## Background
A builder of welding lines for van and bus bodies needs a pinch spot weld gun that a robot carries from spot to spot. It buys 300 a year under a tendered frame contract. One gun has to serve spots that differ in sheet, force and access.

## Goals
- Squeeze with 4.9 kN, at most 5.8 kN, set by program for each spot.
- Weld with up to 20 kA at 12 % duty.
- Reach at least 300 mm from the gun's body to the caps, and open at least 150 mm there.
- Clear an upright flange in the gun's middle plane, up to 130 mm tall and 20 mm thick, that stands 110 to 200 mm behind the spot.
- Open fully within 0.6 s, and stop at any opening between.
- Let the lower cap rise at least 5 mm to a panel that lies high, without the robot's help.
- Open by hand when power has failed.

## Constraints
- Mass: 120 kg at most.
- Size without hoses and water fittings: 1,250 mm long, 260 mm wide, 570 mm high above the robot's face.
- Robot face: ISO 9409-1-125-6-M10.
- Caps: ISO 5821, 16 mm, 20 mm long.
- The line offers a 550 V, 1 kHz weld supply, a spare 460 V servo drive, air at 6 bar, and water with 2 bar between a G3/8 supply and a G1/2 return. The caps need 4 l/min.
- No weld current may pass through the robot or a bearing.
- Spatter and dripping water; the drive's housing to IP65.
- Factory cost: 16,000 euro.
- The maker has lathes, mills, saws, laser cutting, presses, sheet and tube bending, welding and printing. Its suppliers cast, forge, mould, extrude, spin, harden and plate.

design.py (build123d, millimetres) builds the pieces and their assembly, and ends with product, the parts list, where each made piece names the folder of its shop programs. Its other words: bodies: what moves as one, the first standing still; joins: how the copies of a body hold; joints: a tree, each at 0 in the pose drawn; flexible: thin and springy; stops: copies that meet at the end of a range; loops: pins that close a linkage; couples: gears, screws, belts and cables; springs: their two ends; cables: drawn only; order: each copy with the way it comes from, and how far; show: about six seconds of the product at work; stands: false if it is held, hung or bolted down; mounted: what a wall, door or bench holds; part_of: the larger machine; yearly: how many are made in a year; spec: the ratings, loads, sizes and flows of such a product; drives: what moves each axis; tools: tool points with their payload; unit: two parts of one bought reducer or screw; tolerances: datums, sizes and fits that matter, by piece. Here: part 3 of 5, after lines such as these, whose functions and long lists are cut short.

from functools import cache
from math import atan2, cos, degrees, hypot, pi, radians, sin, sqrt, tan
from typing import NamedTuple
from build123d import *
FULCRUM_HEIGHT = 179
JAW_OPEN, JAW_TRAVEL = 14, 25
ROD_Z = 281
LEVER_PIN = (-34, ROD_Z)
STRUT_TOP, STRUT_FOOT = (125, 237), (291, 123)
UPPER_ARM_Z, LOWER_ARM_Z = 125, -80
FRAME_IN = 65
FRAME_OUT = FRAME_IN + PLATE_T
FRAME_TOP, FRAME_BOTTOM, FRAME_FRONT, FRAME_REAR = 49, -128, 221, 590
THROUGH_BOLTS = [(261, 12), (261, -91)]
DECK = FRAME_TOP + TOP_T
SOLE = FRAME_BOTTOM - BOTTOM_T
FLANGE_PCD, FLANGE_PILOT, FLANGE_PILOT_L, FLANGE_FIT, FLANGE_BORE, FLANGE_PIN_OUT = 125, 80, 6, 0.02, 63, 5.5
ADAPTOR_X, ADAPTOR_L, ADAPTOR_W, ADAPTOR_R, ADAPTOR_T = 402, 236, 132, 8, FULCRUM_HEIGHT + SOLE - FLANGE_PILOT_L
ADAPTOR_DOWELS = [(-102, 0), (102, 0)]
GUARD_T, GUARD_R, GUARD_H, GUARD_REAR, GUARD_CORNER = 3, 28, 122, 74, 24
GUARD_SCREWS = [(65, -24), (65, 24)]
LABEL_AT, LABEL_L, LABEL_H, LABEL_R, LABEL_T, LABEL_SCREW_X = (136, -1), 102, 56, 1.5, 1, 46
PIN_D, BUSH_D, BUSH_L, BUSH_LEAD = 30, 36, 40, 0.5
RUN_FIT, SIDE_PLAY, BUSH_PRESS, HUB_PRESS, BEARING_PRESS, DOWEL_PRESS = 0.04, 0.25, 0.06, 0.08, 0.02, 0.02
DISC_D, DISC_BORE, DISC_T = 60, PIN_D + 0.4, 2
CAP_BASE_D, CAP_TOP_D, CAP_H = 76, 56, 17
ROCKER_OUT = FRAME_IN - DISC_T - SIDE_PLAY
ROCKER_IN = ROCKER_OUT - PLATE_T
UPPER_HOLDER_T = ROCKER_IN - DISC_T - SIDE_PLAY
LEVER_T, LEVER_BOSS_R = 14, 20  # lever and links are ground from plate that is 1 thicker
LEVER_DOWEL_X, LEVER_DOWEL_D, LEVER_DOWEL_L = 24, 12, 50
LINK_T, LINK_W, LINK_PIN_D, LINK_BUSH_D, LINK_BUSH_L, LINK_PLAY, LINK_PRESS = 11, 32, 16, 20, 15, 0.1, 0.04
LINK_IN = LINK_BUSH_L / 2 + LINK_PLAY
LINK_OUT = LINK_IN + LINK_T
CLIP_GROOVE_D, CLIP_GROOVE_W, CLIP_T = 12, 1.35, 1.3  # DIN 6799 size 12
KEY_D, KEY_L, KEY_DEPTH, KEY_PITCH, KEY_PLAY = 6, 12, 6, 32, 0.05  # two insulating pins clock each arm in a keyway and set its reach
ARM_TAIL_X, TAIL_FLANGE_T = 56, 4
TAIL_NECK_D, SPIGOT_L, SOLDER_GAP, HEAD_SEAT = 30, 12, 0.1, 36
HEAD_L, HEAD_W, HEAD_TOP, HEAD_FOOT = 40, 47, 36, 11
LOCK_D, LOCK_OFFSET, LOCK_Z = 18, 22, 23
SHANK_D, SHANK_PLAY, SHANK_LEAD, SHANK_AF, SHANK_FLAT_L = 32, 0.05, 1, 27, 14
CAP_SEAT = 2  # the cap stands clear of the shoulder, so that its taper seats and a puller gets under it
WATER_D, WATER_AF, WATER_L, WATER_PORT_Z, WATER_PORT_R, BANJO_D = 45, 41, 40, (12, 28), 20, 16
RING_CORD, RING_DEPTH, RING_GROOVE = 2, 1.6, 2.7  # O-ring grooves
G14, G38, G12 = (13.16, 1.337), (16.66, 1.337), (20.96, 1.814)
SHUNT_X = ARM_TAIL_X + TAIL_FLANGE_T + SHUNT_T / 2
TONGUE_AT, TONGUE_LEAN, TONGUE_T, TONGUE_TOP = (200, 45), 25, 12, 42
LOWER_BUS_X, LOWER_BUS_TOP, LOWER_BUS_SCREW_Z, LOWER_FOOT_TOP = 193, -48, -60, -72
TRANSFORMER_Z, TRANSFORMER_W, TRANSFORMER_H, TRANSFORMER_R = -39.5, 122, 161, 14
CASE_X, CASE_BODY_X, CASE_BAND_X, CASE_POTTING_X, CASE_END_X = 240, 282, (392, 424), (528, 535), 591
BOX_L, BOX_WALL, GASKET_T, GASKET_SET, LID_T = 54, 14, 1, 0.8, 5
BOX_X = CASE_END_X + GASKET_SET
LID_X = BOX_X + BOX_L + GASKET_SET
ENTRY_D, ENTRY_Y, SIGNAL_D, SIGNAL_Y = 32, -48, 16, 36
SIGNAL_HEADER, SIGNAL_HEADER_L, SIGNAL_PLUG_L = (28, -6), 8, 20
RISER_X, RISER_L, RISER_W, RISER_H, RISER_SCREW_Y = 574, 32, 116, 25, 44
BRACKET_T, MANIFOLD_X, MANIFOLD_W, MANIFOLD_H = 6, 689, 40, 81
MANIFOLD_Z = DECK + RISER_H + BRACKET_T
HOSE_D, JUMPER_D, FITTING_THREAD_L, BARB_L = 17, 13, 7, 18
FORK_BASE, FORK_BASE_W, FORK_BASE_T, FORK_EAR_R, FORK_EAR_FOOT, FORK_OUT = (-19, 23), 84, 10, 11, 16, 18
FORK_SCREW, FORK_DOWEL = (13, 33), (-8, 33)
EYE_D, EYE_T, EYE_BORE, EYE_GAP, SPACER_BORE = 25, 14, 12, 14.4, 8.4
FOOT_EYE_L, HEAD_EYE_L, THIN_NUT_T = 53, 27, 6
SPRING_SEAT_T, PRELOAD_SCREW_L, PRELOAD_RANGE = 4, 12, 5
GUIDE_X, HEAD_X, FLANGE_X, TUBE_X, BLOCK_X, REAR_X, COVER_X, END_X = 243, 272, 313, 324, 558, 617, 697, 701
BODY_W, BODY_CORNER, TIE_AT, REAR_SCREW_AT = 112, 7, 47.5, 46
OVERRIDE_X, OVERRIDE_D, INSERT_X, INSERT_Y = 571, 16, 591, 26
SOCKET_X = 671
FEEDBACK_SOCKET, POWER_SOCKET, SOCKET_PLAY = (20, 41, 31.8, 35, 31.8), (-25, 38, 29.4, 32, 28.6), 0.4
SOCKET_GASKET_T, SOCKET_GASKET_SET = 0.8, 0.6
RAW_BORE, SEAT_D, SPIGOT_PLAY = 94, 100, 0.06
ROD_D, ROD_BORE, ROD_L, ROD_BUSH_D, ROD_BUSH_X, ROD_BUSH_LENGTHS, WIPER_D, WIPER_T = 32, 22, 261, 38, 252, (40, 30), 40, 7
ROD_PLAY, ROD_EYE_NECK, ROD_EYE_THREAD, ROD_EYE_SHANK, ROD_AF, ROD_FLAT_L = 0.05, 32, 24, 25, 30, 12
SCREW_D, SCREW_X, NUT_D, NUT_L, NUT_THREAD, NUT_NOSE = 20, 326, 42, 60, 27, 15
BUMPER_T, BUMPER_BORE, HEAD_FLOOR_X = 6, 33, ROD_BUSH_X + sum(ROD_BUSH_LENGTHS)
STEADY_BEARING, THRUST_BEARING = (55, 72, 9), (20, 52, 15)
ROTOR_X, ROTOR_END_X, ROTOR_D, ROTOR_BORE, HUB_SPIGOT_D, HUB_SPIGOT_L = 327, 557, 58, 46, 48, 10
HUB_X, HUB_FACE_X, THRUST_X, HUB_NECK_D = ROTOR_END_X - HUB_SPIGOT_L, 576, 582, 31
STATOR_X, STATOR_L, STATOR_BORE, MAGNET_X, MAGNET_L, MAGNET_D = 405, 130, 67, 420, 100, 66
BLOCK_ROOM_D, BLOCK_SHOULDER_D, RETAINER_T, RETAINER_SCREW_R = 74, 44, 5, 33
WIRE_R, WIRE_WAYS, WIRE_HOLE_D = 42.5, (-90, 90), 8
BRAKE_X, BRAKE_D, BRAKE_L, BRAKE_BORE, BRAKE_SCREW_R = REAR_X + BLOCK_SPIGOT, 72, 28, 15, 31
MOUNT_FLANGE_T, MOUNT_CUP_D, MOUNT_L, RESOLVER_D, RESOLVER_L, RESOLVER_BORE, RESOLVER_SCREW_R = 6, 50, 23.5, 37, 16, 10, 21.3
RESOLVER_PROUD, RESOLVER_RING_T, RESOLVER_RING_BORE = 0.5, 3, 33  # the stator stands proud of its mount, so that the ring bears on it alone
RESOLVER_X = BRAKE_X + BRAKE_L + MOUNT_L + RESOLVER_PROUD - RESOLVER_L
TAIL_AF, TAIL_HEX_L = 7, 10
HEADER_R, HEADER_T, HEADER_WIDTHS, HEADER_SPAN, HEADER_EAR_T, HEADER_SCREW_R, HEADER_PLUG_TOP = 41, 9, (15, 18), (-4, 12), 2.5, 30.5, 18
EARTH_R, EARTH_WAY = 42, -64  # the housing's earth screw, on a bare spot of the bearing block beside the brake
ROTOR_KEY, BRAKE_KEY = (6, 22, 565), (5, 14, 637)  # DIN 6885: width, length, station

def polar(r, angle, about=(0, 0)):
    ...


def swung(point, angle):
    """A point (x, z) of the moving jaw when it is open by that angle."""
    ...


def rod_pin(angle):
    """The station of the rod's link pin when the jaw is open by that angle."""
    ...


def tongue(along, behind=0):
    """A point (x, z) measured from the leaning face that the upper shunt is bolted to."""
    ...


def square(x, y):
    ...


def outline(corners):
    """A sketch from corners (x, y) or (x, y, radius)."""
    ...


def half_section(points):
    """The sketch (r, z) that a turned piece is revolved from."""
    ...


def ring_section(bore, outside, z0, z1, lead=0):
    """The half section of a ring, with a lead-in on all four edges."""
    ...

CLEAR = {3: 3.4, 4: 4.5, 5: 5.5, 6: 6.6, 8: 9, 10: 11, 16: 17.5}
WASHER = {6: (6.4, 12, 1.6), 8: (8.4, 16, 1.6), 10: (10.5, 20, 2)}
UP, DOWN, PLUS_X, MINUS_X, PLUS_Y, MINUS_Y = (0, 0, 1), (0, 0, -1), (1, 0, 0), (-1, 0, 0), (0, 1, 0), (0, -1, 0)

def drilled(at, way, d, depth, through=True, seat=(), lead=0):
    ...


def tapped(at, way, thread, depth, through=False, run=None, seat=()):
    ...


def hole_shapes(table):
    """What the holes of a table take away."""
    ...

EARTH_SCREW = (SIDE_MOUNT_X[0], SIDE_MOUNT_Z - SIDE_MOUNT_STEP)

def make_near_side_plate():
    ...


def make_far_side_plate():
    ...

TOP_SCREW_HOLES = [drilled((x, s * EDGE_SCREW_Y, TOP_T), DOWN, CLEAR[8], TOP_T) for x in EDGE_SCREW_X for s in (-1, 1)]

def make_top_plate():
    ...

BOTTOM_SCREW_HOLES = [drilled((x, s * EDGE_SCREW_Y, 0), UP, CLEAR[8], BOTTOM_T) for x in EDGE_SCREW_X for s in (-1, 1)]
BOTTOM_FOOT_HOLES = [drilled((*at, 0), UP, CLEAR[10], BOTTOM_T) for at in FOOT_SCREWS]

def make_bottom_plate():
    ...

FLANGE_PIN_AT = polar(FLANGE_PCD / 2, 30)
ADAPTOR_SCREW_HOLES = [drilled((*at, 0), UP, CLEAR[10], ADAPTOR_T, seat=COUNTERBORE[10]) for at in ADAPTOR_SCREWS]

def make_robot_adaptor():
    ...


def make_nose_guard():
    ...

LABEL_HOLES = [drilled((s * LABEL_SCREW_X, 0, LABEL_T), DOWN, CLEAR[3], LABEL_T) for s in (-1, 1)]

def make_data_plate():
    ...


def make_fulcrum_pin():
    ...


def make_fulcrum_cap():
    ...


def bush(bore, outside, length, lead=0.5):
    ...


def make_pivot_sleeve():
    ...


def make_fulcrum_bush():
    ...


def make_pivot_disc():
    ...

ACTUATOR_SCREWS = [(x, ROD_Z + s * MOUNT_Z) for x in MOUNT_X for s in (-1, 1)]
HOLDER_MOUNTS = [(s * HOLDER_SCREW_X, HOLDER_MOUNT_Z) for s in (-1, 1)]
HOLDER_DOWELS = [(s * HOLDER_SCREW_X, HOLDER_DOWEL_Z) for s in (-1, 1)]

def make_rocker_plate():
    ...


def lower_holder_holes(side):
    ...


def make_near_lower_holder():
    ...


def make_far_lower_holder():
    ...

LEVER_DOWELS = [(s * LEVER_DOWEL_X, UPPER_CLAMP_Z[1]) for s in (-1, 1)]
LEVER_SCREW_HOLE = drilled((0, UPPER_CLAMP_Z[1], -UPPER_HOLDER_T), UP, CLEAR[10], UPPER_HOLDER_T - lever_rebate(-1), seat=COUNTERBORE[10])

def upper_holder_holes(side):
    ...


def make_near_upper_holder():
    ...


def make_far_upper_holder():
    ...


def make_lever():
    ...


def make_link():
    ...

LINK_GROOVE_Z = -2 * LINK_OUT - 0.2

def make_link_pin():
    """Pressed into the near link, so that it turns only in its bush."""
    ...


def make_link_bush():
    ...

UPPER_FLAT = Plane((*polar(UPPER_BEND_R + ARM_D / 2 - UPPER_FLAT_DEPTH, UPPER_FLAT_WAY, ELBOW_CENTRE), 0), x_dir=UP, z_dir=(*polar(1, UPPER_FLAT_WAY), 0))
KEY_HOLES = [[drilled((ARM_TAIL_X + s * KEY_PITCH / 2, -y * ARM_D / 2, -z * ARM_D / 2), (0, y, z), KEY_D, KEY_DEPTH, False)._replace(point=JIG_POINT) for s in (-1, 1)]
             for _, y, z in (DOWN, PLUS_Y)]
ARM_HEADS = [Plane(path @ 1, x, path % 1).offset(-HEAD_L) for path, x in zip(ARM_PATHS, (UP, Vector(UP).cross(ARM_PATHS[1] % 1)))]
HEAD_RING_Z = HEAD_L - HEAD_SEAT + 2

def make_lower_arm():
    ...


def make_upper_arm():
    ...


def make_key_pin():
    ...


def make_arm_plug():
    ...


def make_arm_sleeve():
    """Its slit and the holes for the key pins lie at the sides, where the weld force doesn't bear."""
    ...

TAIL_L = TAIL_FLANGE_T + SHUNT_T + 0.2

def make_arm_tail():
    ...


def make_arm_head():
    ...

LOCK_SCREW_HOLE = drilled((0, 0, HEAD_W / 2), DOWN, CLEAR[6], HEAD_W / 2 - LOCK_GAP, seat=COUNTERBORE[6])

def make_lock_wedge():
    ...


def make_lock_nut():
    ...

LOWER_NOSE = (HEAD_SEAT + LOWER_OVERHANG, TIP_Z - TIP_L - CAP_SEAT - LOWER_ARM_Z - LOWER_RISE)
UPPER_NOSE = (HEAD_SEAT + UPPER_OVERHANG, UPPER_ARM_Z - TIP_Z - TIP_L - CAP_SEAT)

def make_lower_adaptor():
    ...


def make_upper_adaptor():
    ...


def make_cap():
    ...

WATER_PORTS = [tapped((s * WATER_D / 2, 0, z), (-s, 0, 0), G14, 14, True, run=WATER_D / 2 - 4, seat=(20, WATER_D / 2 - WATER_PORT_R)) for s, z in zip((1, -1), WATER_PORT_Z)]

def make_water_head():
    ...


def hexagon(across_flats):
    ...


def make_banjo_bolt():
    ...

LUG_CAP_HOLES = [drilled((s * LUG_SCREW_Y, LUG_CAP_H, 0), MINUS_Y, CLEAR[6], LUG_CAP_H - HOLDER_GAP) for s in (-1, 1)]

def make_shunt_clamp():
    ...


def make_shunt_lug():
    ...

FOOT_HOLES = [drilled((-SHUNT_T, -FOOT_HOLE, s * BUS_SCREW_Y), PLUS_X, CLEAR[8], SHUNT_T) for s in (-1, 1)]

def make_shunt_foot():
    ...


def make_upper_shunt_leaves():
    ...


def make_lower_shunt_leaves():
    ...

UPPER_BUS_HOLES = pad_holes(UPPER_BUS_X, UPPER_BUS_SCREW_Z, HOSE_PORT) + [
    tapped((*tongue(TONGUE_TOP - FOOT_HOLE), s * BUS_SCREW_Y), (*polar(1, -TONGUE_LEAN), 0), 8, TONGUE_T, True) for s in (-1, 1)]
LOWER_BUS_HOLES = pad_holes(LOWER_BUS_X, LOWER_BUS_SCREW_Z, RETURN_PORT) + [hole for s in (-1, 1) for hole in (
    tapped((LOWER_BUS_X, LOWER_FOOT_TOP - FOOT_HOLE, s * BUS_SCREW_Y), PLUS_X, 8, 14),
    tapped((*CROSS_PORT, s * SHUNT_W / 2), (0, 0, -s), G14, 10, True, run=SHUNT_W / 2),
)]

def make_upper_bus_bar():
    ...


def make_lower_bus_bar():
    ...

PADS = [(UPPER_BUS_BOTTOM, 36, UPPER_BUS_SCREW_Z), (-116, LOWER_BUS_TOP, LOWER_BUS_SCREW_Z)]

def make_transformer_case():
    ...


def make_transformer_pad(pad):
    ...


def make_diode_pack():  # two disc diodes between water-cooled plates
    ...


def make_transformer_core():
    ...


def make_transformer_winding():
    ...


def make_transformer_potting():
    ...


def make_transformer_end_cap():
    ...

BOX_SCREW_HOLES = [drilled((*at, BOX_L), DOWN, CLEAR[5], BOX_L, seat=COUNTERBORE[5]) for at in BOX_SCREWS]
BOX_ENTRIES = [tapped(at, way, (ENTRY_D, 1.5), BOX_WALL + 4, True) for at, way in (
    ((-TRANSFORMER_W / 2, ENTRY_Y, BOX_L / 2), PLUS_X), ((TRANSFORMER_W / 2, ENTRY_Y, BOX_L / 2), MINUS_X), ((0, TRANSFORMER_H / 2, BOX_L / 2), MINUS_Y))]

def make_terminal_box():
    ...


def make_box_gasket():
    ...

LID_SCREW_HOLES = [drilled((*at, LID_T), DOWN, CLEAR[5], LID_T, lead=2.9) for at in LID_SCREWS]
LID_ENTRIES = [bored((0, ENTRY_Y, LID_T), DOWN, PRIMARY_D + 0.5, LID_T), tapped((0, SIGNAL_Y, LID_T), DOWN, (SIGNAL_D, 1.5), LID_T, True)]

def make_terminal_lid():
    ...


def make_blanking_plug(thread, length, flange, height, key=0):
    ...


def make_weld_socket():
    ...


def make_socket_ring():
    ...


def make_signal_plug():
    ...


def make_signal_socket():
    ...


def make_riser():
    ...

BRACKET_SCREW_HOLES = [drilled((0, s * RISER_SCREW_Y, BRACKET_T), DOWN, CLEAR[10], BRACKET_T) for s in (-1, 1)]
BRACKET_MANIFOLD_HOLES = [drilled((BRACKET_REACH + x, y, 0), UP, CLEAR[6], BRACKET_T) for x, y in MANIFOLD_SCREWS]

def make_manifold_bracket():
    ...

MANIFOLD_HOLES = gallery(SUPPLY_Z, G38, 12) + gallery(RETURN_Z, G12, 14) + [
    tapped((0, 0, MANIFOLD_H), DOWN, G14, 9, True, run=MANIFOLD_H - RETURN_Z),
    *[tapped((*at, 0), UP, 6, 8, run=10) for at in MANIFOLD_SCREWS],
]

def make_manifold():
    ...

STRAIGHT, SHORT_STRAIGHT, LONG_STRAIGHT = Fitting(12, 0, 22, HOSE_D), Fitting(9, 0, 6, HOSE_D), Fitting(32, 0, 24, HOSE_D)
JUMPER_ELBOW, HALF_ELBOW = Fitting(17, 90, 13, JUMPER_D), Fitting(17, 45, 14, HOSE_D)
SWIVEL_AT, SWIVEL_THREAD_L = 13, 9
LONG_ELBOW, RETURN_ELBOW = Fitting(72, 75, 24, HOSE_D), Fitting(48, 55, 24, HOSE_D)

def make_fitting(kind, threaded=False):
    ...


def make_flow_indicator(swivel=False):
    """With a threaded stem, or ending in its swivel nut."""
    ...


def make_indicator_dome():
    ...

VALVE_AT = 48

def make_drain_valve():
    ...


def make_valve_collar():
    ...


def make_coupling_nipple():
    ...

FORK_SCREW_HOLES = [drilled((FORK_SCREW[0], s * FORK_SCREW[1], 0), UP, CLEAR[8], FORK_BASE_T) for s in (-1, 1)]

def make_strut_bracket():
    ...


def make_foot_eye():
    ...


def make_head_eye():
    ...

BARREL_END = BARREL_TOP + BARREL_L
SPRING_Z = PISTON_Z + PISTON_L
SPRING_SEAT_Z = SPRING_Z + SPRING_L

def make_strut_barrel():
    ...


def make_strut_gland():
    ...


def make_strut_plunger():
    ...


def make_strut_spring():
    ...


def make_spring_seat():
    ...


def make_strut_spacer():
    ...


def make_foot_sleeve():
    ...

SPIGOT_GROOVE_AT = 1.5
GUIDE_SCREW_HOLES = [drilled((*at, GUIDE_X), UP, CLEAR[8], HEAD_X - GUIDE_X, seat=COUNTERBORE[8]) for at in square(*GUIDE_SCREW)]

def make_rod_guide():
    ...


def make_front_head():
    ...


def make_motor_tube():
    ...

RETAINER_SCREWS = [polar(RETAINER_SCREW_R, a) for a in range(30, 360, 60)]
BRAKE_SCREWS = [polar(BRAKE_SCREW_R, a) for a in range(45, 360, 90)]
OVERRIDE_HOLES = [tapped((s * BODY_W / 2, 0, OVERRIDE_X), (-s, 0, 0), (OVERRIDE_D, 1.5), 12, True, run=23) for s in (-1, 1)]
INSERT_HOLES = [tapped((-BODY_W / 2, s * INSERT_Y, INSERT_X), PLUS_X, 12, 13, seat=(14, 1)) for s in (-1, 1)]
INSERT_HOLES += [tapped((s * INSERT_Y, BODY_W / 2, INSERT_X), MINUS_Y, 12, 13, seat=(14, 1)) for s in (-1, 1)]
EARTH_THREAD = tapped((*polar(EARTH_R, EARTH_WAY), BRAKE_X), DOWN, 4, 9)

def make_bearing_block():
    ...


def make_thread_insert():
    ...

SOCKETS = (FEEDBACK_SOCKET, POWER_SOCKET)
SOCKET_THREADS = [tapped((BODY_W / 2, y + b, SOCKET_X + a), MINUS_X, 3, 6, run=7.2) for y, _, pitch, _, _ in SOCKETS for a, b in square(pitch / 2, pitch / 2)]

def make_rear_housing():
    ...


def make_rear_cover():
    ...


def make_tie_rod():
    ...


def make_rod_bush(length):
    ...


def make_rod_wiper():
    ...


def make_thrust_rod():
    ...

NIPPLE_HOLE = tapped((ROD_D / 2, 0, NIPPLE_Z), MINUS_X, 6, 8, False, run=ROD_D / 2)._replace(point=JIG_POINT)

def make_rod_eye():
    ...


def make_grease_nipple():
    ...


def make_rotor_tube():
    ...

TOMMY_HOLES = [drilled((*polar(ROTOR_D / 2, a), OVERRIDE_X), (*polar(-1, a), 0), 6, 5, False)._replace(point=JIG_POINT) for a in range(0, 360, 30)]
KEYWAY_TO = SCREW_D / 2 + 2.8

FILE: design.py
def make_rotor_hub():
    bore, spigot, r, neck = SCREW_D / 2, (HUB_SPIGOT_D + HUB_PRESS) / 2, ROTOR_D / 2, HUB_NECK_D / 2
    with BuildPart() as hub:
        revolve(half_section([
            (bore, HUB_X), (spigot - 0.5, HUB_X), (spigot, HUB_X + 1), (spigot, ROTOR_END_X), (r, ROTOR_END_X), (r, HUB_FACE_X - 0.5), (r - 0.5, HUB_FACE_X),
            (neck, HUB_FACE_X), (neck, THRUST_X), (bore, THRUST_X)]), Axis.Z)
        with BuildSketch(Plane.XY.offset(HUB_X)):
            Rectangle(KEYWAY_TO, ROTOR_KEY[0], align=(Align.MIN, Align.CENTER))
        extrude(amount=THRUST_X - HUB_X, mode=Mode.SUBTRACT)
        add(hole_shapes(TOMMY_HOLES), mode=Mode.SUBTRACT)
    return hub.part


RETAINER_D = BLOCK_ROOM_D - 0.6
RETAINER_HOLES = [drilled((*at, 0), UP, CLEAR[4], RETAINER_T) for at in RETAINER_SCREWS]


def make_bearing_retainer():
    with BuildPart() as ring:
        revolve(ring_section(BLOCK_SHOULDER_D, RETAINER_D, 0, RETAINER_T), Axis.Z)
        add(hole_shapes(RETAINER_HOLES), mode=Mode.SUBTRACT)
    return ring.part


MOUNT_SCREW_HOLES = [drilled((*at, MOUNT_FLANGE_T), DOWN, CLEAR[4], MOUNT_FLANGE_T) for at in BRAKE_SCREWS]
RESOLVER_THREADS = [tapped((*polar(RESOLVER_SCREW_R, a), MOUNT_L), DOWN, 3, 7.5) for a in (60, 180, 300)]
HEADER_THREADS = [tapped((*polar(HEADER_SCREW_R, a), MOUNT_FLANGE_T), DOWN, 3, MOUNT_FLANGE_T, True) for a in WIRE_WAYS]
MOUNT_BORE, MOUNT_PILOT_D, PILOT_L = 30, 40, 2


def make_resolver_mount():
    floor, seat, pilot = MOUNT_L + RESOLVER_PROUD - RESOLVER_L, RESOLVER_D / 2, (MOUNT_PILOT_D - SPIGOT_PLAY) / 2
    with BuildPart() as mount:
        revolve(half_section([
            (MOUNT_BORE / 2, -PILOT_L), (pilot - 0.5, -PILOT_L), (pilot, 0.5 - PILOT_L), (pilot, 0), (BRAKE_D / 2, 0),
            (BRAKE_D / 2, MOUNT_FLANGE_T), (MOUNT_CUP_D / 2, MOUNT_FLANGE_T), (MOUNT_CUP_D / 2, MOUNT_L),
            (seat + 0.3, MOUNT_L), (seat, MOUNT_L - 0.3), (seat, floor), (MOUNT_BORE / 2, floor)]), Axis.Z)
        add(hole_shapes(MOUNT_SCREW_HOLES + RESOLVER_THREADS + HEADER_THREADS), mode=Mode.SUBTRACT)
    return mount.part


RESOLVER_RING_HOLES = [drilled((*hole.at[:2], RESOLVER_RING_T), DOWN, CLEAR[3], RESOLVER_RING_T) for hole in RESOLVER_THREADS]


def make_resolver_ring():
    with BuildPart() as ring:
        revolve(ring_section(RESOLVER_RING_BORE, MOUNT_CUP_D, 0, RESOLVER_RING_T), Axis.Z)
        add(hole_shapes(RESOLVER_RING_HOLES), mode=Mode.SUBTRACT)
    return ring.part


# The leads inside the actuator end in two headers on the resolver mount; the sockets' pigtails plug into them through the open rear.
HEADER_SCREW_HOLE = drilled((HEADER_SCREW_R, 0, HEADER_EAR_T), DOWN, CLEAR[3], HEADER_EAR_T)
HEADER_FLOOR = sum(HEADER_SPAN) / 2


def plug_nose(width, play):
    """One corner is cut off, as the key."""
    x, y = HEADER_T / 2 - 1 - play, width / 2 - 1 - play
    return Pos(HEADER_R, 0, HEADER_FLOOR) * outline([(-x, -y), (x, -y), (x, y - 2), (x - 2, y), (-x, y)])


def make_header(width):
    with BuildPart() as header:
        with BuildSketch(Plane.XY.offset(HEADER_SPAN[0])):
            with Locations((HEADER_R, 0)):
                Rectangle(HEADER_T, width)
        extrude(amount=HEADER_SPAN[1] - HEADER_SPAN[0])
        with BuildSketch():
            with Locations((HEADER_SCREW_R - 4, 0)):
                Rectangle(HEADER_R - HEADER_SCREW_R + 4, 8, align=(Align.MIN, Align.CENTER))
        extrude(amount=HEADER_EAR_T)
        extrude(plug_nose(width, 0), HEADER_SPAN[1], dir=UP, mode=Mode.SUBTRACT)
        add(hole_shapes([HEADER_SCREW_HOLE]), mode=Mode.SUBTRACT)
    return header.part


def make_header_plug(width):
    with BuildPart() as plug:
        extrude(plug_nose(width, 0.05), HEADER_SPAN[1] - HEADER_FLOOR, dir=UP)
        with BuildSketch(Plane.XY.offset(HEADER_SPAN[1])):
            with Locations((HEADER_R, 0)):
                Rectangle(HEADER_T, width)
        extrude(amount=HEADER_PLUG_TOP - HEADER_SPAN[1])
    return plug.part


EARTH_LUG_W, EARTH_LUG_T, EARTH_LUG_REACH, EARTH_BARREL_D, EARTH_BARREL_TOP = 8, 0.8, 8, 4, 7


def make_earth_lug():
    """A ring terminal whose crimp barrel is bent up."""
    with BuildPart() as lug:
        with BuildSketch():
            Circle(EARTH_LUG_W / 2)
            Rectangle(EARTH_LUG_REACH, EARTH_BARREL_D - 1, align=(Align.MIN, Align.CENTER))
            Circle(CLEAR[4] / 2, mode=Mode.SUBTRACT)
        extrude(amount=EARTH_LUG_T)
        with Locations((EARTH_LUG_REACH, 0)):
            Cylinder(EARTH_BARREL_D / 2, EARTH_BARREL_TOP, align=(Align.CENTER, Align.CENTER, Align.MIN))
    return lug.part


def make_bumper():
    return bush(BUMPER_BORE, NUT_D, BUMPER_T, lead=0)


def key_shape(key, shaft):
    width, length, station = key
    with BuildPart(mode=Mode.PRIVATE) as bar:
        with BuildSketch(Plane.YZ.offset(shaft / 2 - 0.6 * width)):
            with Locations((0, station)):
                SlotOverall(length, width, rotation=90)
        extrude(amount=width)
    return bar.part


# To open the gun without power, the rear cover comes off and a 7 mm socket winds the screw's hexagon tail against the brake:
# 9 N m, 140 MPa in the tail, and 7 mm at the caps a turn.
RESOLVER_END = RESOLVER_X + RESOLVER_L
SCREW_END = RESOLVER_END + 7


def make_roller_screw():
    steps = [(SCREW_D, SCREW_X), (28, HUB_X - 4), (SCREW_D, HUB_X), (BRAKE_BORE, BRAKE_X + 2), (RESOLVER_BORE, RESOLVER_X), (0, SCREW_END)]
    with BuildPart() as screw:
        revolve(half_section([(0, SCREW_X), *[(d / 2, z) for (d, z0), (_, z1) in zip(steps, steps[1:]) for z in (z0, z1)], (0, SCREW_END)]), Axis.Z)
        extrude(Pos(0, 0, SCREW_END) * hexagon(TAIL_AF), TAIL_HEX_L)
        add([key_shape(ROTOR_KEY, SCREW_D), key_shape(BRAKE_KEY, BRAKE_BORE)], mode=Mode.SUBTRACT)
    return screw.part


def make_roller_nut():
    bore = SCREW_D / 2 + 0.05
    with BuildPart() as nut:
        revolve(half_section([(bore, -NUT_NOSE), (NUT_THREAD / 2, -NUT_NOSE), (NUT_THREAD / 2, 0), (NUT_D / 2, 0), (NUT_D / 2, NUT_L), (bore, NUT_L)]), Axis.Z)
    return nut.part


def make_stator():
    r, bore, turns = SEAT_D / 2 - 0.04, STATOR_BORE / 2, (STATOR_L - MAGNET_L) / 2
    with BuildPart() as stator:
        revolve(half_section([
            (bore + 1, 0), (r, 0), (r, STATOR_L - turns), (r - 2, STATOR_L - turns), (r - 2, STATOR_L), (bore + 1, STATOR_L),
            (bore + 1, STATOR_L - turns), (bore, STATOR_L - turns), (bore, turns), (bore + 1, turns)]), Axis.Z)
    return stator.part


def make_bearing_ring(size, inner):
    bore, outside, width = size
    middle, ball = (bore + outside) / 2, (outside - bore) / 8
    with BuildPart() as ring:
        add(bush(bore, middle - 0.1, width, 0.4) if inner else bush(middle, outside, width, 0.4))
        with Locations((0, 0, width / 2)):
            Torus(middle / 2, ball - 0.05 * inner, mode=Mode.ADD if inner else Mode.SUBTRACT)
    return ring.part


BRAKE_HUB_D, BRAKE_DISC = 25, (52, 8, 12)


def make_brake_body():
    with BuildPart() as body:
        revolve(ring_section(BRAKE_HUB_D + 1, BRAKE_D, 0, BRAKE_L), Axis.Z)
        revolve(ring_section(BRAKE_HUB_D + 10, BLOCK_SHOULDER_D - SPIGOT_PLAY, -PILOT_L, 1, 0.5), Axis.Z)
        revolve(ring_section(0, MOUNT_PILOT_D, BRAKE_L - PILOT_L - 0.5, BRAKE_L), Axis.Z, mode=Mode.SUBTRACT)
        revolve(ring_section(0, BRAKE_DISC[0] + 1, BRAKE_DISC[1] - 0.1, BRAKE_DISC[2] + 0.1), Axis.Z, mode=Mode.SUBTRACT)
        add(hole_shapes([drilled((*at, 0), UP, CLEAR[4], BRAKE_L) for at in BRAKE_SCREWS]), mode=Mode.SUBTRACT)
    return body.part


def make_brake_disc():
    with BuildPart() as disc:
        revolve(ring_section(BRAKE_BORE, BRAKE_HUB_D, 2, 22), Axis.Z)
        revolve(ring_section(BRAKE_BORE, *BRAKE_DISC), Axis.Z)
        Box(BRAKE_BORE / 2 + 2.3, BRAKE_KEY[0], BRAKE_L, align=(Align.MIN, Align.CENTER, Align.MIN), mode=Mode.SUBTRACT)
    return disc.part


BEARING_NUT_L = 9


def make_slotted_nut():
    with BuildPart() as nut:
        revolve(ring_section(SCREW_D, 32, 0, BEARING_NUT_L), Axis.Z)
        with PolarLocations(16, 4):
            Box(4, 4, 2 * BEARING_NUT_L, mode=Mode.SUBTRACT)
    return nut.part


SOCKET_FLANGE_T, SOCKET_SHELL = 3, 9


def socket_flange(flange, pitch):
    with BuildSketch(mode=Mode.PRIVATE) as sketch:
        RectangleRounded(flange, flange, 4)
        with GridLocations(pitch, pitch, 2, 2):
            Circle(CLEAR[3] / 2, mode=Mode.SUBTRACT)
    return sketch.sketch


def make_socket_gasket(size):
    _, flange, pitch, _, rear = size
    with BuildPart() as gasket:
        with BuildSketch():
            add(socket_flange(flange, pitch))
            Circle((rear + SOCKET_PLAY) / 2, mode=Mode.SUBTRACT)
        extrude(amount=SOCKET_GASKET_T / 2, both=True)
    return gasket.part


def make_socket(size, pins):
    _, flange, pitch, barrel, rear = size
    with BuildPart() as socket:
        extrude(socket_flange(flange, pitch), SOCKET_FLANGE_T)
        revolve(half_section([(0, -SOCKET_SHELL), (rear / 2, -SOCKET_SHELL), (rear / 2, 1), (barrel / 2, 1), (barrel / 2, 19), (barrel / 2 - 1, 20), (barrel / 2 - 2.5, 20), (barrel / 2 - 2.5, 6), (0, 6)]), Axis.Z)
        with BuildSketch(Plane.XY.offset(6)):
            for radius, count, d in pins:
                with PolarLocations(radius, count):
                    Circle(d / 2)
            with Locations((barrel / 2 - 2.5, 0)):  # the key
                Rectangle(2.4, 2.4)
        extrude(amount=10)
    return socket.part


# ================================================================ standard parts
CAP_HEAD = {3: (5.5, 2.5), 4: (7, 3), 5: (8.5, 4), 6: (10, 5), 8: (13, 6), 10: (16, 8)}
HEX_FLATS = {6: 10, 8: 13, 10: 16, 12: 18, 16: 24}


def shank(d, length):
    tip = min(0.6, 0.12 * d)
    return [(0, -length), (d / 2 - tip, -length), (d / 2, tip - length)]


def socket_screw(section, key, top, depth):
    with BuildPart() as screw:
        revolve(half_section(section), Axis.Z)
        extrude(Pos(0, 0, top) * hexagon(key), -depth, mode=Mode.SUBTRACT)
    return screw.part


@cache
def make_cap_screw(d, length):
    head, key = CAP_HEAD[d]
    return socket_screw([*shank(d, length), (d / 2, 0), (head / 2, 0), (head / 2, 0.9 * d), (head / 2 - 0.09 * d, d), (0, d)], key, d, 0.55 * d)


def make_button_screw(d, length):
    return socket_screw([*shank(d, length), (d / 2, 0), (0.875 * d, 0), (0.875 * d, 0.08 * d), (0.79 * d, 0.22 * d), (0.6 * d, 0.42 * d), (0.42 * d, 0.55 * d), (0, 0.55 * d)], 2 * d / 3, 0.55 * d, 0.35 * d)


def make_countersunk_screw(d, length):
    return socket_screw([*shank(d, length), (d / 2, -0.62 * d), (1.12 * d, 0), (0, 0)], 0.6 * d, 0, 0.44 * d)


def make_set_screw(d, length):
    return socket_screw([(0, -length), (0.375 * d, -length), (d / 2, d / 8 - length), (d / 2, 0), (0, 0)], d / 2, 0, 0.4 * d)


def chamfered_hexagon(d, height):
    flat, corner = HEX_FLATS[d] / 2, HEX_FLATS[d] * 0.58
    edge = 0.8 * (corner - flat)
    with BuildPart(mode=Mode.PRIVATE) as block:
        extrude(hexagon(2 * flat), height)
        revolve(half_section([(0, 0), (flat - 0.05, 0), (corner, edge), (corner, height - edge), (flat - 0.05, height), (0, height)]), Axis.Z, mode=Mode.INTERSECT)
    return block.part


def make_hex_bolt(d, length, head):
    with BuildPart() as bolt:
        add(chamfered_hexagon(d, head))
        revolve(half_section([*shank(d, length), (d / 2, 0), (0, 0)]), Axis.Z)
    return bolt.part


def make_nut(d, height, insert=0):
    with BuildPart() as nut:
        add(chamfered_hexagon(d, height))
        if insert:
            revolve(half_section([(0, height), (0.76 * d, height), (0.65 * d, height + insert), (0, height + insert)]), Axis.Z)
        revolve(ring_section(0, d, 0, height + insert), Axis.Z, mode=Mode.SUBTRACT)
    return nut.part


@cache
def make_washer(d):
    return bush(*WASHER[d], lead=0)


def make_dowel(d, length):
    with BuildPart() as dowel:
        revolve(ring_section(0, d, 0, length), Axis.Z)
        chamfer(dowel.edges().filter_by(GeomType.CIRCLE), d / 10)
    return dowel.part


def make_e_clip():
    with BuildPart() as clip:
        with BuildSketch():
            Circle(11.5)
            Circle(CLIP_GROOVE_D / 2, mode=Mode.SUBTRACT)
            Polygon((0, 5), (0, -5), (12, -6), (12, 6), align=None, mode=Mode.SUBTRACT)
        extrude(amount=CLIP_T)
    return clip.part


@cache
def make_o_ring(bore):
    with BuildPart() as ring:
        Torus((bore + RING_CORD) / 2, RING_CORD / 2)
    return ring.part


# ================================================================ places
GUN = Pos(0, 0, FULCRUM_HEIGHT)
JAW = GUN * Rot(0, JAW_OPEN, 0)


def upright(y, frame=GUN):
    """The place of an upright plate whose Z = 0 lies at that y."""
    return frame * Pos(0, y, 0) * Rot(90, 0, 0)


def aim(frame, at, way, x=None):
    return frame * Location(Plane(at, x_dir=x, z_dir=way))


def seated(frame, table, lift=0, x=None):
    """The places of screws, washers or fittings at the mouths of holes, lifted by what lies under them."""
    return [aim(frame, Vector(h.at) + Vector(h.way) * ((h.seat[1] if h.seat else 0) - lift), -Vector(h.way), x) for h in table]


def on_washers(places, d):
    return [place * Pos(0, 0, WASHER[d][2]) for place in places]


def both_sides(spots, y):
    """Places on the near and the far side that look outward."""
    return [aim(GUN, (x, s * y, z), (0, s, 0), PLUS_X) for s in (-1, 1) for x, z in spots]


NEAR_SIDE, FAR_SIDE = upright(-FRAME_IN), upright(FRAME_OUT)

TOP, BOTTOM, ADAPTOR = GUN * Pos(0, 0, FRAME_TOP), GUN * Pos(0, 0, SOLE), Pos(ADAPTOR_X, 0, FLANGE_PILOT_L)
LABEL = upright(-FRAME_OUT) * Pos(*LABEL_AT)
TRANSFORMER = aim(GUN, (0, 0, TRANSFORMER_Z), PLUS_X, PLUS_Y)
BOX, LID = TRANSFORMER * Pos(0, 0, BOX_X), TRANSFORMER * Pos(0, 0, LID_X)
BUS = upright(0)
SHUNT_FEET = [BUS * Pos(LOWER_BUS_X, LOWER_FOOT_TOP), BUS * Pos(*tongue(TONGUE_TOP)) * Rot(0, 0, -TONGUE_LEAN)]
RISER, BRACKET, MANIFOLD = GUN * Pos(RISER_X, 0, DECK), GUN * Pos(RISER_X, 0, DECK + RISER_H), GUN * Pos(MANIFOLD_X, 0, MANIFOLD_Z)
FORK = GUN * Pos(STRUT_FOOT[0], 0, DECK)
STRUT_RUN = Vector(STRUT_FOOT[0] - STRUT_TOP[0], 0, STRUT_FOOT[1] - STRUT_TOP[1])
STRUT = aim(GUN, (STRUT_TOP[0], 0, STRUT_TOP[1]), STRUT_RUN, Vector(PLUS_Y).cross(STRUT_RUN))

# Pairs of places: the lower arm's first, the upper arm's second.
ROOTS = [GUN * Pos(0, 0, LOWER_ARM_Z), JAW * Pos(0, 0, UPPER_ARM_Z)]
ARMS = [aim(root, (ARM_TAIL_X, 0, 0), way, MINUS_X) for root, way in zip(ROOTS, (PLUS_Y, UP))]
TAILS = [aim(root, (ARM_TAIL_X, 0, 0), PLUS_X, x) for root, x in zip(ROOTS, (MINUS_Y, PLUS_Y))]
LUGS = [aim(root, (SHUNT_X, 0, 0), PLUS_X, PLUS_Y) for root in ROOTS]
WATER_HEADS = [tail * Pos(0, 0, TAIL_L) for tail in TAILS]
HEADS = [arm * Location(plane) for arm, plane in zip(ARMS, ARM_HEADS)]
KEYS = [place for arm, table in zip(ARMS, KEY_HOLES) for place in seated(arm, table, -KEY_DEPTH)]
LOCK_WEDGES, LOCK_NUTS = ([aim(head, (0, LOCK_OFFSET, LOCK_Z), (s * way, 0, 0), (0, 0, -s * way)) for head, s in zip(HEADS, (-1, 1))] for way in (1, -1))
ADAPTORS = [aim(head, (0, 0, HEAD_L - HEAD_SEAT), PLUS_X, UP) for head in HEADS]
NOSES = [aim(adaptor, (*nose, 0), PLUS_Y) for adaptor, nose in zip(ADAPTORS, (LOWER_NOSE, UPPER_NOSE))]

LEVER_AT, ROD_AT = swung(LEVER_PIN, JAW_OPEN), (rod_pin(JAW_OPEN), ROD_Z)
LINK = Pos(*LEVER_AT) * Rot(0, 0, degrees(atan2(ROD_AT[1] - LEVER_AT[1], ROD_AT[0] - LEVER_AT[0])))
ACTUATOR = aim(GUN, (0, 0, ROD_Z), PLUS_X, PLUS_Y)
ROD_X = ROD_AT[0] + ROD_EYE_NECK
NUT_X = ROD_X + ROD_L
MOUNT_AT = BRAKE_X + BRAKE_L
HEADER_X = MOUNT_AT + MOUNT_FLANGE_T
HEADERS = [ACTUATOR * Pos(0, 0, HEADER_X) * Rot(0, 0, a) for a in WIRE_WAYS]
EARTH_LUG = Pos(EARTH_THREAD.at) * Rot(0, 0, EARTH_WAY - 95)
ROD_EYE = ACTUATOR * Pos(0, 0, ROD_AT[0]) * Rot(0, 0, 90)
SOCKET_PLACES = [aim(ACTUATOR, (BODY_W / 2 + SOCKET_GASKET_SET, size[0], SOCKET_X), PLUS_X, PLUS_Y) for size in SOCKETS]


def station(x):
    return ACTUATOR * Pos(0, 0, x)


def port(frame, hole, toward):
    return seated(frame, [hole], x=toward)[0]


SUPPLY, RETURN = (port(MANIFOLD, MANIFOLD_HOLES[k], UP) for k in (0, 4))
SUPPLY_BARBS = [port(MANIFOLD, MANIFOLD_HOLES[k], UP) for k in (1, 3)]
VALVE = port(MANIFOLD, MANIFOLD_HOLES[2], PLUS_X)
INDICATOR_ELBOW = port(MANIFOLD, MANIFOLD_HOLES[7], MINUS_X)
INDICATORS = [port(MANIFOLD, MANIFOLD_HOLES[5], MINUS_Y), INDICATOR_ELBOW * HALF_ELBOW.collar() * Pos(0, 0, -SWIVEL_AT)]
LONG_ELBOWS = [port(BUS, UPPER_BUS_HOLES[3], (*polar(1, -35), 0)), port(BUS, LOWER_BUS_HOLES[3], (*polar(1, 40), 0))]
RETURN_FITTING = port(BUS, LOWER_BUS_HOLES[7], (*polar(1, 125), 0))
ARM_INLET = port(WATER_HEADS[0], WATER_PORTS[1], UP)
JUMPER_ELBOWS = [
    port(WATER_HEADS[0], WATER_PORTS[0], UP), port(WATER_HEADS[1], WATER_PORTS[1], (0, *polar(1, 148))),
    port(WATER_HEADS[1], WATER_PORTS[0], (0, *polar(1, 200))), port(BUS, LOWER_BUS_HOLES[5], (*polar(1, 115), 0)),
]

TOP_SCREWS, BOTTOM_SCREWS = seated(TOP, TOP_SCREW_HOLES), seated(BOTTOM, BOTTOM_SCREW_HOLES)
TRANSFORMER_SCREWS = seated(BOTTOM, BOTTOM_FOOT_HOLES)
THROUGH_PLACES = both_sides(THROUGH_BOLTS, FRAME_OUT)[2:]
EARTH_PLACES = both_sides([EARTH_SCREW], FRAME_OUT)[1:]
GUARD_PLACES = both_sides(GUARD_SCREWS, FRAME_OUT + GUARD_T)
FULCRUM_CAPS = both_sides([(0, 0)], FRAME_OUT + GUARD_T)
MOUNT_PLACES, HOLDER_PLACES = both_sides(ACTUATOR_SCREWS, ROCKER_OUT), both_sides(HOLDER_MOUNTS, ROCKER_OUT)
LOWER_CLAMP_HOLES = [h for h in lower_holder_holes(1) if h.kind == "drill"]
LOWER_CLAMP_PLACES = seated(upright(0), [h for h in LOWER_CLAMP_HOLES if not h.seat])
SHUNT_BOLTS = [place for foot in SHUNT_FEET for place in seated(foot, FOOT_HOLES, x=UP)]
RISER_SCREWS, FORK_SCREWS = seated(BRACKET, BRACKET_SCREW_HOLES), seated(FORK * Pos(0, 0, FORK_BASE_T), [h._replace(way=DOWN) for h in FORK_SCREW_HOLES])
STRUT_BOLTS = both_sides([STRUT_TOP], ROCKER_OUT) + both_sides([STRUT_FOOT], FORK_OUT)
TIE_PLACES = [aim(ACTUATOR, (*at, FLANGE_X), DOWN) for at in square(TIE_AT, TIE_AT)]
SPIGOT_RING = SPIGOT_GROOVE_AT + RING_GROOVE / 2

if __name__ == "__main__":
    m6_washer, m8_washer, m10_washer = make_washer(6), make_washer(8), make_washer(10)
    rocker, sleeve, disc, fulcrum_bush, fulcrum_cap = make_rocker_plate(), make_pivot_sleeve(), make_pivot_disc(), make_fulcrum_bush(), make_fulcrum_cap()
    link, link_pin, link_bush, e_clip = make_link(), make_link_pin(), make_link_bush(), make_e_clip()
    arm_sleeve, key_pin, tail, head, wedge, lock_nut, cap = make_arm_sleeve(), make_key_pin(), make_arm_tail(), make_arm_head(), make_lock_wedge(), make_lock_nut(), make_cap()
    water_head, banjo, clamp, lug, foot = make_water_head(), make_banjo_bolt(), make_shunt_clamp(), make_shunt_lug(), make_shunt_foot()
    gasket, entry_plug, override_plug = make_box_gasket(), make_blanking_plug(ENTRY_D, 11, 42, 3, 14), make_blanking_plug(OVERRIDE_D, 9, 24, 5)
    dome, barb, long_elbow, jumper_elbow = make_indicator_dome(), make_fitting(STRAIGHT), make_fitting(LONG_ELBOW), make_fitting(JUMPER_ELBOW)
    spacer, tie_rod, bumper, insert = make_strut_spacer(), make_tie_rod(), make_bumper(), make_thread_insert()
    thrust_inner, thrust_outer = make_bearing_ring(THRUST_BEARING, True), make_bearing_ring(THRUST_BEARING, False)
    dowel_8, dowel_32, dowel_40 = make_dowel(8, 20), make_dowel(10, 32), make_dowel(10, 40)
    fulcrum_bolt, shunt_bolt, tie_nut, insert_nut = make_hex_bolt(16, 40, 10), make_hex_bolt(8, 30, 5.3), make_nut(6, 5.2), make_nut(8, 6.8, 2.4)
    guard_screw, label_screw, lid_screw = make_button_screw(6, 16), make_button_screw(3, 6), make_countersunk_screw(5, 16)
    assembly = Compound(children=[
        NEAR_SIDE * make_near_side_plate(),  # Near side plate-1
        FAR_SIDE * make_far_side_plate(),  # Far side plate-1
        TOP * make_top_plate(),  # Top plate-1
        BOTTOM * make_bottom_plate(),  # Bottom plate-1
        ADAPTOR * make_robot_adaptor(),  # Robot adaptor-1
        *[ADAPTOR * Pos(*at, 3) * dowel_40 for at in ADAPTOR_DOWELS],  # Adaptor dowel
        ADAPTOR * Pos(*FLANGE_PIN_AT, -FLANGE_PIN_OUT) * make_dowel(10, 24),  # Flange dowel-1
        *[p * make_cap_screw(10, 30) for p in seated(ADAPTOR, ADAPTOR_SCREW_HOLES)],  # Adaptor screw
        *[p * m8_washer for p in TOP_SCREWS],  # Top plate washer
        *[p * make_cap_screw(8, 30) for p in on_washers(TOP_SCREWS, 8)],  # Top plate screw
        *[p * m8_washer for p in BOTTOM_SCREWS],  # Bottom plate washer
        *[p * make_cap_screw(8, 35) for p in on_washers(BOTTOM_SCREWS, 8)],  # Bottom plate screw
        *[p * m6_washer for p in EARTH_PLACES],  # Earth washer
        *[p * make_cap_screw(6, 16) for p in on_washers(EARTH_PLACES, 6)],  # Earth screw
        LABEL * make_data_plate(),  # Data plate-1
        *[p * label_screw for p in seated(LABEL, LABEL_HOLES)],  # Data plate screw
        GUN * make_nose_guard(),  # Nose guard-1
        *[p * m6_washer for p in GUARD_PLACES],  # Guard washer
        *[p * guard_screw for p in on_washers(GUARD_PLACES, 6)],  # Guard screw
        upright(0) * make_fulcrum_pin(),  # Fulcrum pin-1
        *[p * fulcrum_cap for p in FULCRUM_CAPS],  # Fulcrum cap
        *[p * Pos(0, 0, CAP_H) * fulcrum_bolt for p in FULCRUM_CAPS],  # Fulcrum bolt
        *[upright(y) * disc for y in (-ROCKER_OUT, DISC_T - ROCKER_IN, ROCKER_IN, ROCKER_OUT + DISC_T)],  # Pivot disc

        TRANSFORMER * make_transformer_case(),  # Transformer case-1
        TRANSFORMER * make_transformer_pad(PADS[0]),  # Upper pad-1
        TRANSFORMER * make_transformer_pad(PADS[1]),  # Lower pad-1
        TRANSFORMER * make_diode_pack(),  # Diode pack-1
        TRANSFORMER * make_transformer_core(),  # Transformer core-1
        TRANSFORMER * make_transformer_winding(),  # Transformer winding-1
        TRANSFORMER * make_transformer_potting(),  # Transformer potting-1
        TRANSFORMER * make_transformer_end_cap(),  # Transformer end cap-1
        *[p * m10_washer for p in TRANSFORMER_SCREWS],  # Transformer washer
        *[p * make_cap_screw(10, 40) for p in on_washers(TRANSFORMER_SCREWS, 10)],  # Transformer screw
        *[p * m10_washer for p in THROUGH_PLACES],  # Through bolt washer
        *[p * make_cap_screw(10, 170) for p in on_washers(THROUGH_PLACES, 10)],  # Through bolt
        *[p * Pos(0, 0, -(GASKET_T + GASKET_SET) / 2) * gasket for p in (BOX, LID)],  # Box gasket
        BOX * make_terminal_box(),  # Terminal box-1
        *[p * make_cap_screw(5, 60) for p in seated(BOX, BOX_SCREW_HOLES)],  # Box screw
        *[p * entry_plug for p in seated(BOX, BOX_ENTRIES)],  # Entry plug
        LID * make_terminal_lid(),  # Terminal lid-1
        *[p * lid_screw for p in seated(LID, LID_SCREW_HOLES)],  # Lid screw
        TRANSFORMER * Pos(0, ENTRY_Y) * make_weld_socket(),  # Weld power socket-1
        port(LID, LID_ENTRIES[0], PLUS_X) * make_socket_ring(),  # Socket ring-1
        TRANSFORMER * Pos(*SIGNAL_HEADER, CASE_END_X) * make_signal_plug(),  # Signal plug-1
        port(LID, LID_ENTRIES[1], PLUS_X) * make_signal_socket(),  # Signal socket-1
        BUS * make_upper_bus_bar(),  # Upper bus bar-1
        BUS * make_lower_bus_bar(),  # Lower bus bar-1
        *[p * make_cap_screw(10, 45) for p in seated(BUS, UPPER_BUS_HOLES[:2] + LOWER_BUS_HOLES[:2])],  # Bus bar screw
        *[p * make_o_ring(10) for p in seated(BUS, [UPPER_BUS_HOLES[2], LOWER_BUS_HOLES[2]], RING_DEPTH / 2)],  # Pad O-ring
        LUGS[0] * lug,  # Lower shunt lug-1
        BUS * make_lower_shunt_leaves(),  # Lower shunt leaves-1
        SHUNT_FEET[0] * foot,  # Lower shunt foot-1
        LUGS[1] * lug,  # Upper shunt lug-1
        BUS * make_upper_shunt_leaves(),  # Upper shunt leaves-1
        SHUNT_FEET[1] * foot,  # Upper shunt foot-1
        *[p * m8_washer for p in SHUNT_BOLTS],  # Shunt washer
        *[p * shunt_bolt for p in on_washers(SHUNT_BOLTS, 8)],  # Shunt bolt
        *[p * clamp for p in LUGS],  # Shunt clamp
        *[p * make_cap_screw(6, 35) for place in LUGS for p in seated(place, LUG_CAP_HOLES)],  # Shunt clamp screw

        RISER * make_riser(),  # Riser-1
        BRACKET * make_manifold_bracket(),  # Manifold bracket-1
        *[p * m10_washer for p in RISER_SCREWS],  # Riser washer
        *[p * make_cap_screw(10, 45) for p in on_washers(RISER_SCREWS, 10)],  # Riser screw
        MANIFOLD * make_manifold(),  # Manifold-1
        *[p * make_cap_screw(6, 12) for p in seated(BRACKET, BRACKET_MANIFOLD_HOLES)],  # Manifold screw
        port(MANIFOLD, MANIFOLD_HOLES[8], PLUS_X) * make_blanking_plug(G14[0], FITTING_THREAD_L, 20, 3, 6),  # Manifold plug-1
        *[p * barb for p in SUPPLY_BARBS],  # Hose barb
        VALVE * make_drain_valve(),  # Drain valve-1
        VALVE * make_valve_collar(),  # Valve collar-1
        VALVE * Pos(0, 0, VALVE_AT + 16) * make_fitting(SHORT_STRAIGHT),  # Drain barb-1
        port(MANIFOLD, MANIFOLD_HOLES[6], UP) * make_coupling_nipple(),  # Coupling nipple-1
        INDICATOR_ELBOW * make_fitting(HALF_ELBOW, threaded=True),  # Indicator elbow-1
        INDICATORS[0] * make_flow_indicator(),  # Flow indicator-1
        INDICATORS[0] * dome,  # Indicator dome-1
        INDICATORS[1] * make_flow_indicator(swivel=True),  # Swivel flow indicator-1
        INDICATORS[1] * dome,  # Swivel indicator dome-1
        *[p * long_elbow for p in LONG_ELBOWS],  # Long elbow
        RETURN_FITTING * make_fitting(RETURN_ELBOW),  # Return elbow-1
        ARM_INLET * make_fitting(LONG_STRAIGHT),  # Long barb-1
        *[p * jumper_elbow for p in JUMPER_ELBOWS],  # Jumper elbow

        FORK * make_strut_bracket(),  # Strut bracket-1
        *[FORK * Pos(FORK_DOWEL[0], s * FORK_DOWEL[1], -13) * dowel_8 for s in (-1, 1)],  # Bracket dowel
        *[p * m8_washer for p in FORK_SCREWS],  # Bracket washer
        *[p * make_cap_screw(8, 25) for p in on_washers(FORK_SCREWS, 8)],  # Bracket screw
        upright(EYE_GAP / 2) * Pos(*STRUT_FOOT) * make_foot_sleeve(),  # Foot sleeve-1
        STRUT * Pos(0, 0, STRUT_RUN.length) * Rot(0, 180, 0) * make_foot_eye(),  # Foot eye-1
        STRUT * Pos(0, 0, BARREL_END) * make_nut(16, 8),  # Foot jam nut-1
        STRUT * make_strut_barrel(),  # Strut barrel-1
        STRUT * make_strut_gland(),  # Strut gland-1
        STRUT * Pos(0, 0, SPRING_Z) * make_strut_spring(),  # Strut spring-1
        STRUT * Pos(0, 0, SPRING_SEAT_Z) * make_spring_seat(),  # Spring seat-1
        STRUT * Pos(0, 0, SPRING_SEAT_Z + SPRING_SEAT_T + PRELOAD_SCREW_L) * make_set_screw(16, PRELOAD_SCREW_L),  # Preload screw-1
        STRUT * make_strut_plunger(),  # Strut plunger-1
        STRUT * Pos(0, 0, HEAD_EYE_L) * make_nut(12, THIN_NUT_T),  # Head jam nut-1
        STRUT * Pos(0, 0, HEAD_EYE_L + THIN_NUT_T) * make_nut(12, THIN_NUT_T),  # Stop nut-1
        STRUT * make_head_eye(),  # Head eye-1
        *[p * spacer for p in both_sides([STRUT_TOP], 0)],  # Strut spacer
        *[p * m8_washer for p in STRUT_BOLTS],  # Strut washer
        on_washers(STRUT_BOLTS, 8)[0] * make_cap_screw(8, 140),  # Strut head bolt-1
        on_washers(STRUT_BOLTS, 8)[2] * make_cap_screw(8, 50),  # Strut foot bolt-1
        *[p * insert_nut for p in on_washers(STRUT_BOLTS, 8)[1::2]],  # Strut nut

        *[upright(y) * rocker for y in (-ROCKER_IN, ROCKER_OUT)],  # Rocker plate
        *[upright(y) * sleeve for y in (-ROCKER_IN, ROCKER_OUT)],  # Pivot sleeve
        upright(0) * make_near_lower_holder(),  # Near lower holder-1
        upright(0) * make_far_lower_holder(),  # Far lower holder-1
        *[p * make_cap_screw(8, 50) for p in seated(upright(0), [h for h in LOWER_CLAMP_HOLES if h.seat])],  # Inner clamp screw
        *[p * m8_washer for p in LOWER_CLAMP_PLACES],  # Outer clamp washer
        *[p * make_cap_screw(8, 60) for p in on_washers(LOWER_CLAMP_PLACES, 8)],  # Outer clamp screw
        *[p * dowel_32 for p in both_sides(HOLDER_DOWELS, ROCKER_OUT - 33)],  # Holder dowel
        *[p * m8_washer for p in HOLDER_PLACES],  # Holder washer
        *[p * make_cap_screw(8, 35) for p in on_washers(HOLDER_PLACES, 8)],  # Holder screw
        upright(0, JAW) * make_near_upper_holder(),  # Near upper holder-1
        upright(0, JAW) * make_far_upper_holder(),  # Far upper holder-1
        *[upright(y) * fulcrum_bush for y in (BUSH_L - UPPER_HOLDER_T, UPPER_HOLDER_T)],  # Fulcrum bush
        upright(LEVER_T / 2, JAW) * make_lever(),  # Lever-1
        *[upright(LEVER_DOWEL_L / 2, JAW) * Pos(*at) * make_dowel(LEVER_DOWEL_D, LEVER_DOWEL_L) for at in LEVER_DOWELS],  # Lever dowel
        port(upright(0, JAW), LEVER_SCREW_HOLE, PLUS_X) * make_cap_screw(10, 35),  # Lever screw-1
        *[p * make_cap_screw(10, 55) for p in seated(upright(0, JAW), [h for h in upper_holder_holes(1) if h.seat])],  # Upper clamp screw
        *[upright(LINK_BUSH_L / 2) * Pos(*at) * link_bush for at in (LEVER_AT, ROD_AT)],  # Link bush
        *[upright(y) * LINK * link for y in (-LINK_IN, LINK_OUT)],  # Link
        *[upright(-LINK_OUT) * Pos(*at) * link_pin for at in (LEVER_AT, ROD_AT)],  # Link pin
        *[upright(-LINK_OUT) * Pos(*at, LINK_GROOVE_Z - CLIP_T) * Rot(0, 0, -90) * e_clip for at in (LEVER_AT, ROD_AT)],  # Link clip

        ARMS[0] * make_lower_arm(),  # Lower arm-1
        ARMS[1] * make_upper_arm(),  # Upper arm-1
        ARMS[1] * Location(UPPER_FLAT) * make_arm_plug(),  # Arm plug-1
        *[aim(root, (0, 0, 0), PLUS_X, UP) * arm_sleeve for root in ROOTS],  # Arm sleeve
        *[p * key_pin for p in KEYS],  # Key pin
        *[p * tail for p in TAILS],  # Arm tail
        *[p * head for p in HEADS],  # Arm head
        *[p * Pos(0, 0, HEAD_RING_Z + RING_GROOVE / 2) * make_o_ring(SHANK_D) for p in HEADS],  # Adaptor O-ring
        *[p * wedge for p in LOCK_WEDGES],  # Lock wedge
        *[p * lock_nut for p in LOCK_NUTS],  # Lock nut
        *[port(p, LOCK_SCREW_HOLE, PLUS_X) * make_cap_screw(6, 35) for p in LOCK_WEDGES],  # Lock screw
        ADAPTORS[0] * make_lower_adaptor(),  # Lower adaptor-1
        ADAPTORS[1] * make_upper_adaptor(),  # Upper adaptor-1
        *[p * Pos(0, 0, CAP_SEAT) * cap for p in NOSES],  # Cap
        *[p * water_head for p in WATER_HEADS],  # Water head
        *[p * Pos(0, 0, z) * make_o_ring(BANJO_D) for p in WATER_HEADS for z in (RING_DEPTH / 2, WATER_L - RING_DEPTH / 2)],  # Water head O-ring
        *[p * Pos(0, 0, WATER_L) * banjo for p in WATER_HEADS],  # Banjo bolt

        ACTUATOR * make_rod_guide(),  # Rod guide-1
        *[p * make_cap_screw(8, 35) for p in seated(ACTUATOR, GUIDE_SCREW_HOLES)],  # Guide screw
        station(GUIDE_X) * make_rod_wiper(),  # Rod wiper-1
        station(ROD_BUSH_X) * make_rod_bush(ROD_BUSH_LENGTHS[0]),  # Rod bush-1
        station(ROD_BUSH_X + ROD_BUSH_LENGTHS[0]) * make_rod_bush(ROD_BUSH_LENGTHS[1]),  # Inner rod bush-1
        ACTUATOR * make_front_head(),  # Front head-1
        *[p * m10_washer for p in MOUNT_PLACES],  # Actuator washer
        *[p * make_cap_screw(10, 40) for p in on_washers(MOUNT_PLACES, 10)],  # Actuator screw
        ACTUATOR * make_motor_tube(),  # Motor tube-1
        *[ACTUATOR * Pos(*at) * tie_rod for at in square(TIE_AT, TIE_AT)],  # Tie rod
        *[p * m6_washer for p in TIE_PLACES],  # Tie washer
        *[p * tie_nut for p in on_washers(TIE_PLACES, 6)],  # Tie nut
        ACTUATOR * make_bearing_block(),  # Bearing block-1
        *[p * override_plug for p in seated(ACTUATOR, OVERRIDE_HOLES)],  # Override plug
        *[p * insert for p in seated(ACTUATOR, INSERT_HOLES)],  # Thread insert
        ACTUATOR * make_rear_housing(),  # Rear housing-1
        ACTUATOR * make_rear_cover(),  # Rear cover-1
        *[station(END_X) * Pos(*at) * make_cap_screw(5, 100) for at in square(REAR_SCREW_AT, REAR_SCREW_AT)],  # Cover screw
        *[station(x) * make_o_ring(96) for x in (TUBE_X + SPIGOT_RING, BLOCK_X - SPIGOT_RING, REAR_X + SPIGOT_RING, COVER_X - SPIGOT_RING)],  # Housing O-ring
        SOCKET_PLACES[0] * Pos(0, 0, -SOCKET_GASKET_SET / 2) * make_socket_gasket(FEEDBACK_SOCKET),  # Feedback socket gasket-1
        SOCKET_PLACES[1] * Pos(0, 0, -SOCKET_GASKET_SET / 2) * make_socket_gasket(POWER_SOCKET),  # Motor socket gasket-1
        SOCKET_PLACES[0] * make_socket(FEEDBACK_SOCKET, [(0, 1, 1.6), (5.5, 6, 1.6), (11, 12, 1.6)]),  # Feedback socket-1
        SOCKET_PLACES[1] * make_socket(POWER_SOCKET, [(8, 6, 2.4)]),  # Motor socket-1
        *[p * make_cap_screw(3, 8) for p in seated(ACTUATOR, SOCKET_THREADS, SOCKET_GASKET_SET + SOCKET_FLANGE_T)],  # Socket screw
        station(STATOR_X) * make_stator(),  # Motor stator-1
        station(MAGNET_X) * bush(ROTOR_D + 0.06, MAGNET_D, MAGNET_L, 0.3),  # Motor rotor-1
        ACTUATOR * make_rotor_tube(),  # Rotor tube-1
        ACTUATOR * make_rotor_hub(),  # Rotor hub-1
        ACTUATOR * key_shape(ROTOR_KEY, SCREW_D),  # Rotor key-1
        ACTUATOR * make_roller_screw(),  # Roller screw-1
        station(NUT_X) * make_roller_nut(),  # Roller nut-1
        station(ROD_X) * make_thrust_rod(),  # Thrust rod-1
        ROD_EYE * make_rod_eye(),  # Rod eye-1

        port(ROD_EYE, NIPPLE_HOLE, UP) * make_grease_nipple(),  # Grease nipple-1
        *[station(x) * bumper for x in (HEAD_FLOOR_X, HUB_X - BUMPER_T)],  # Bumper
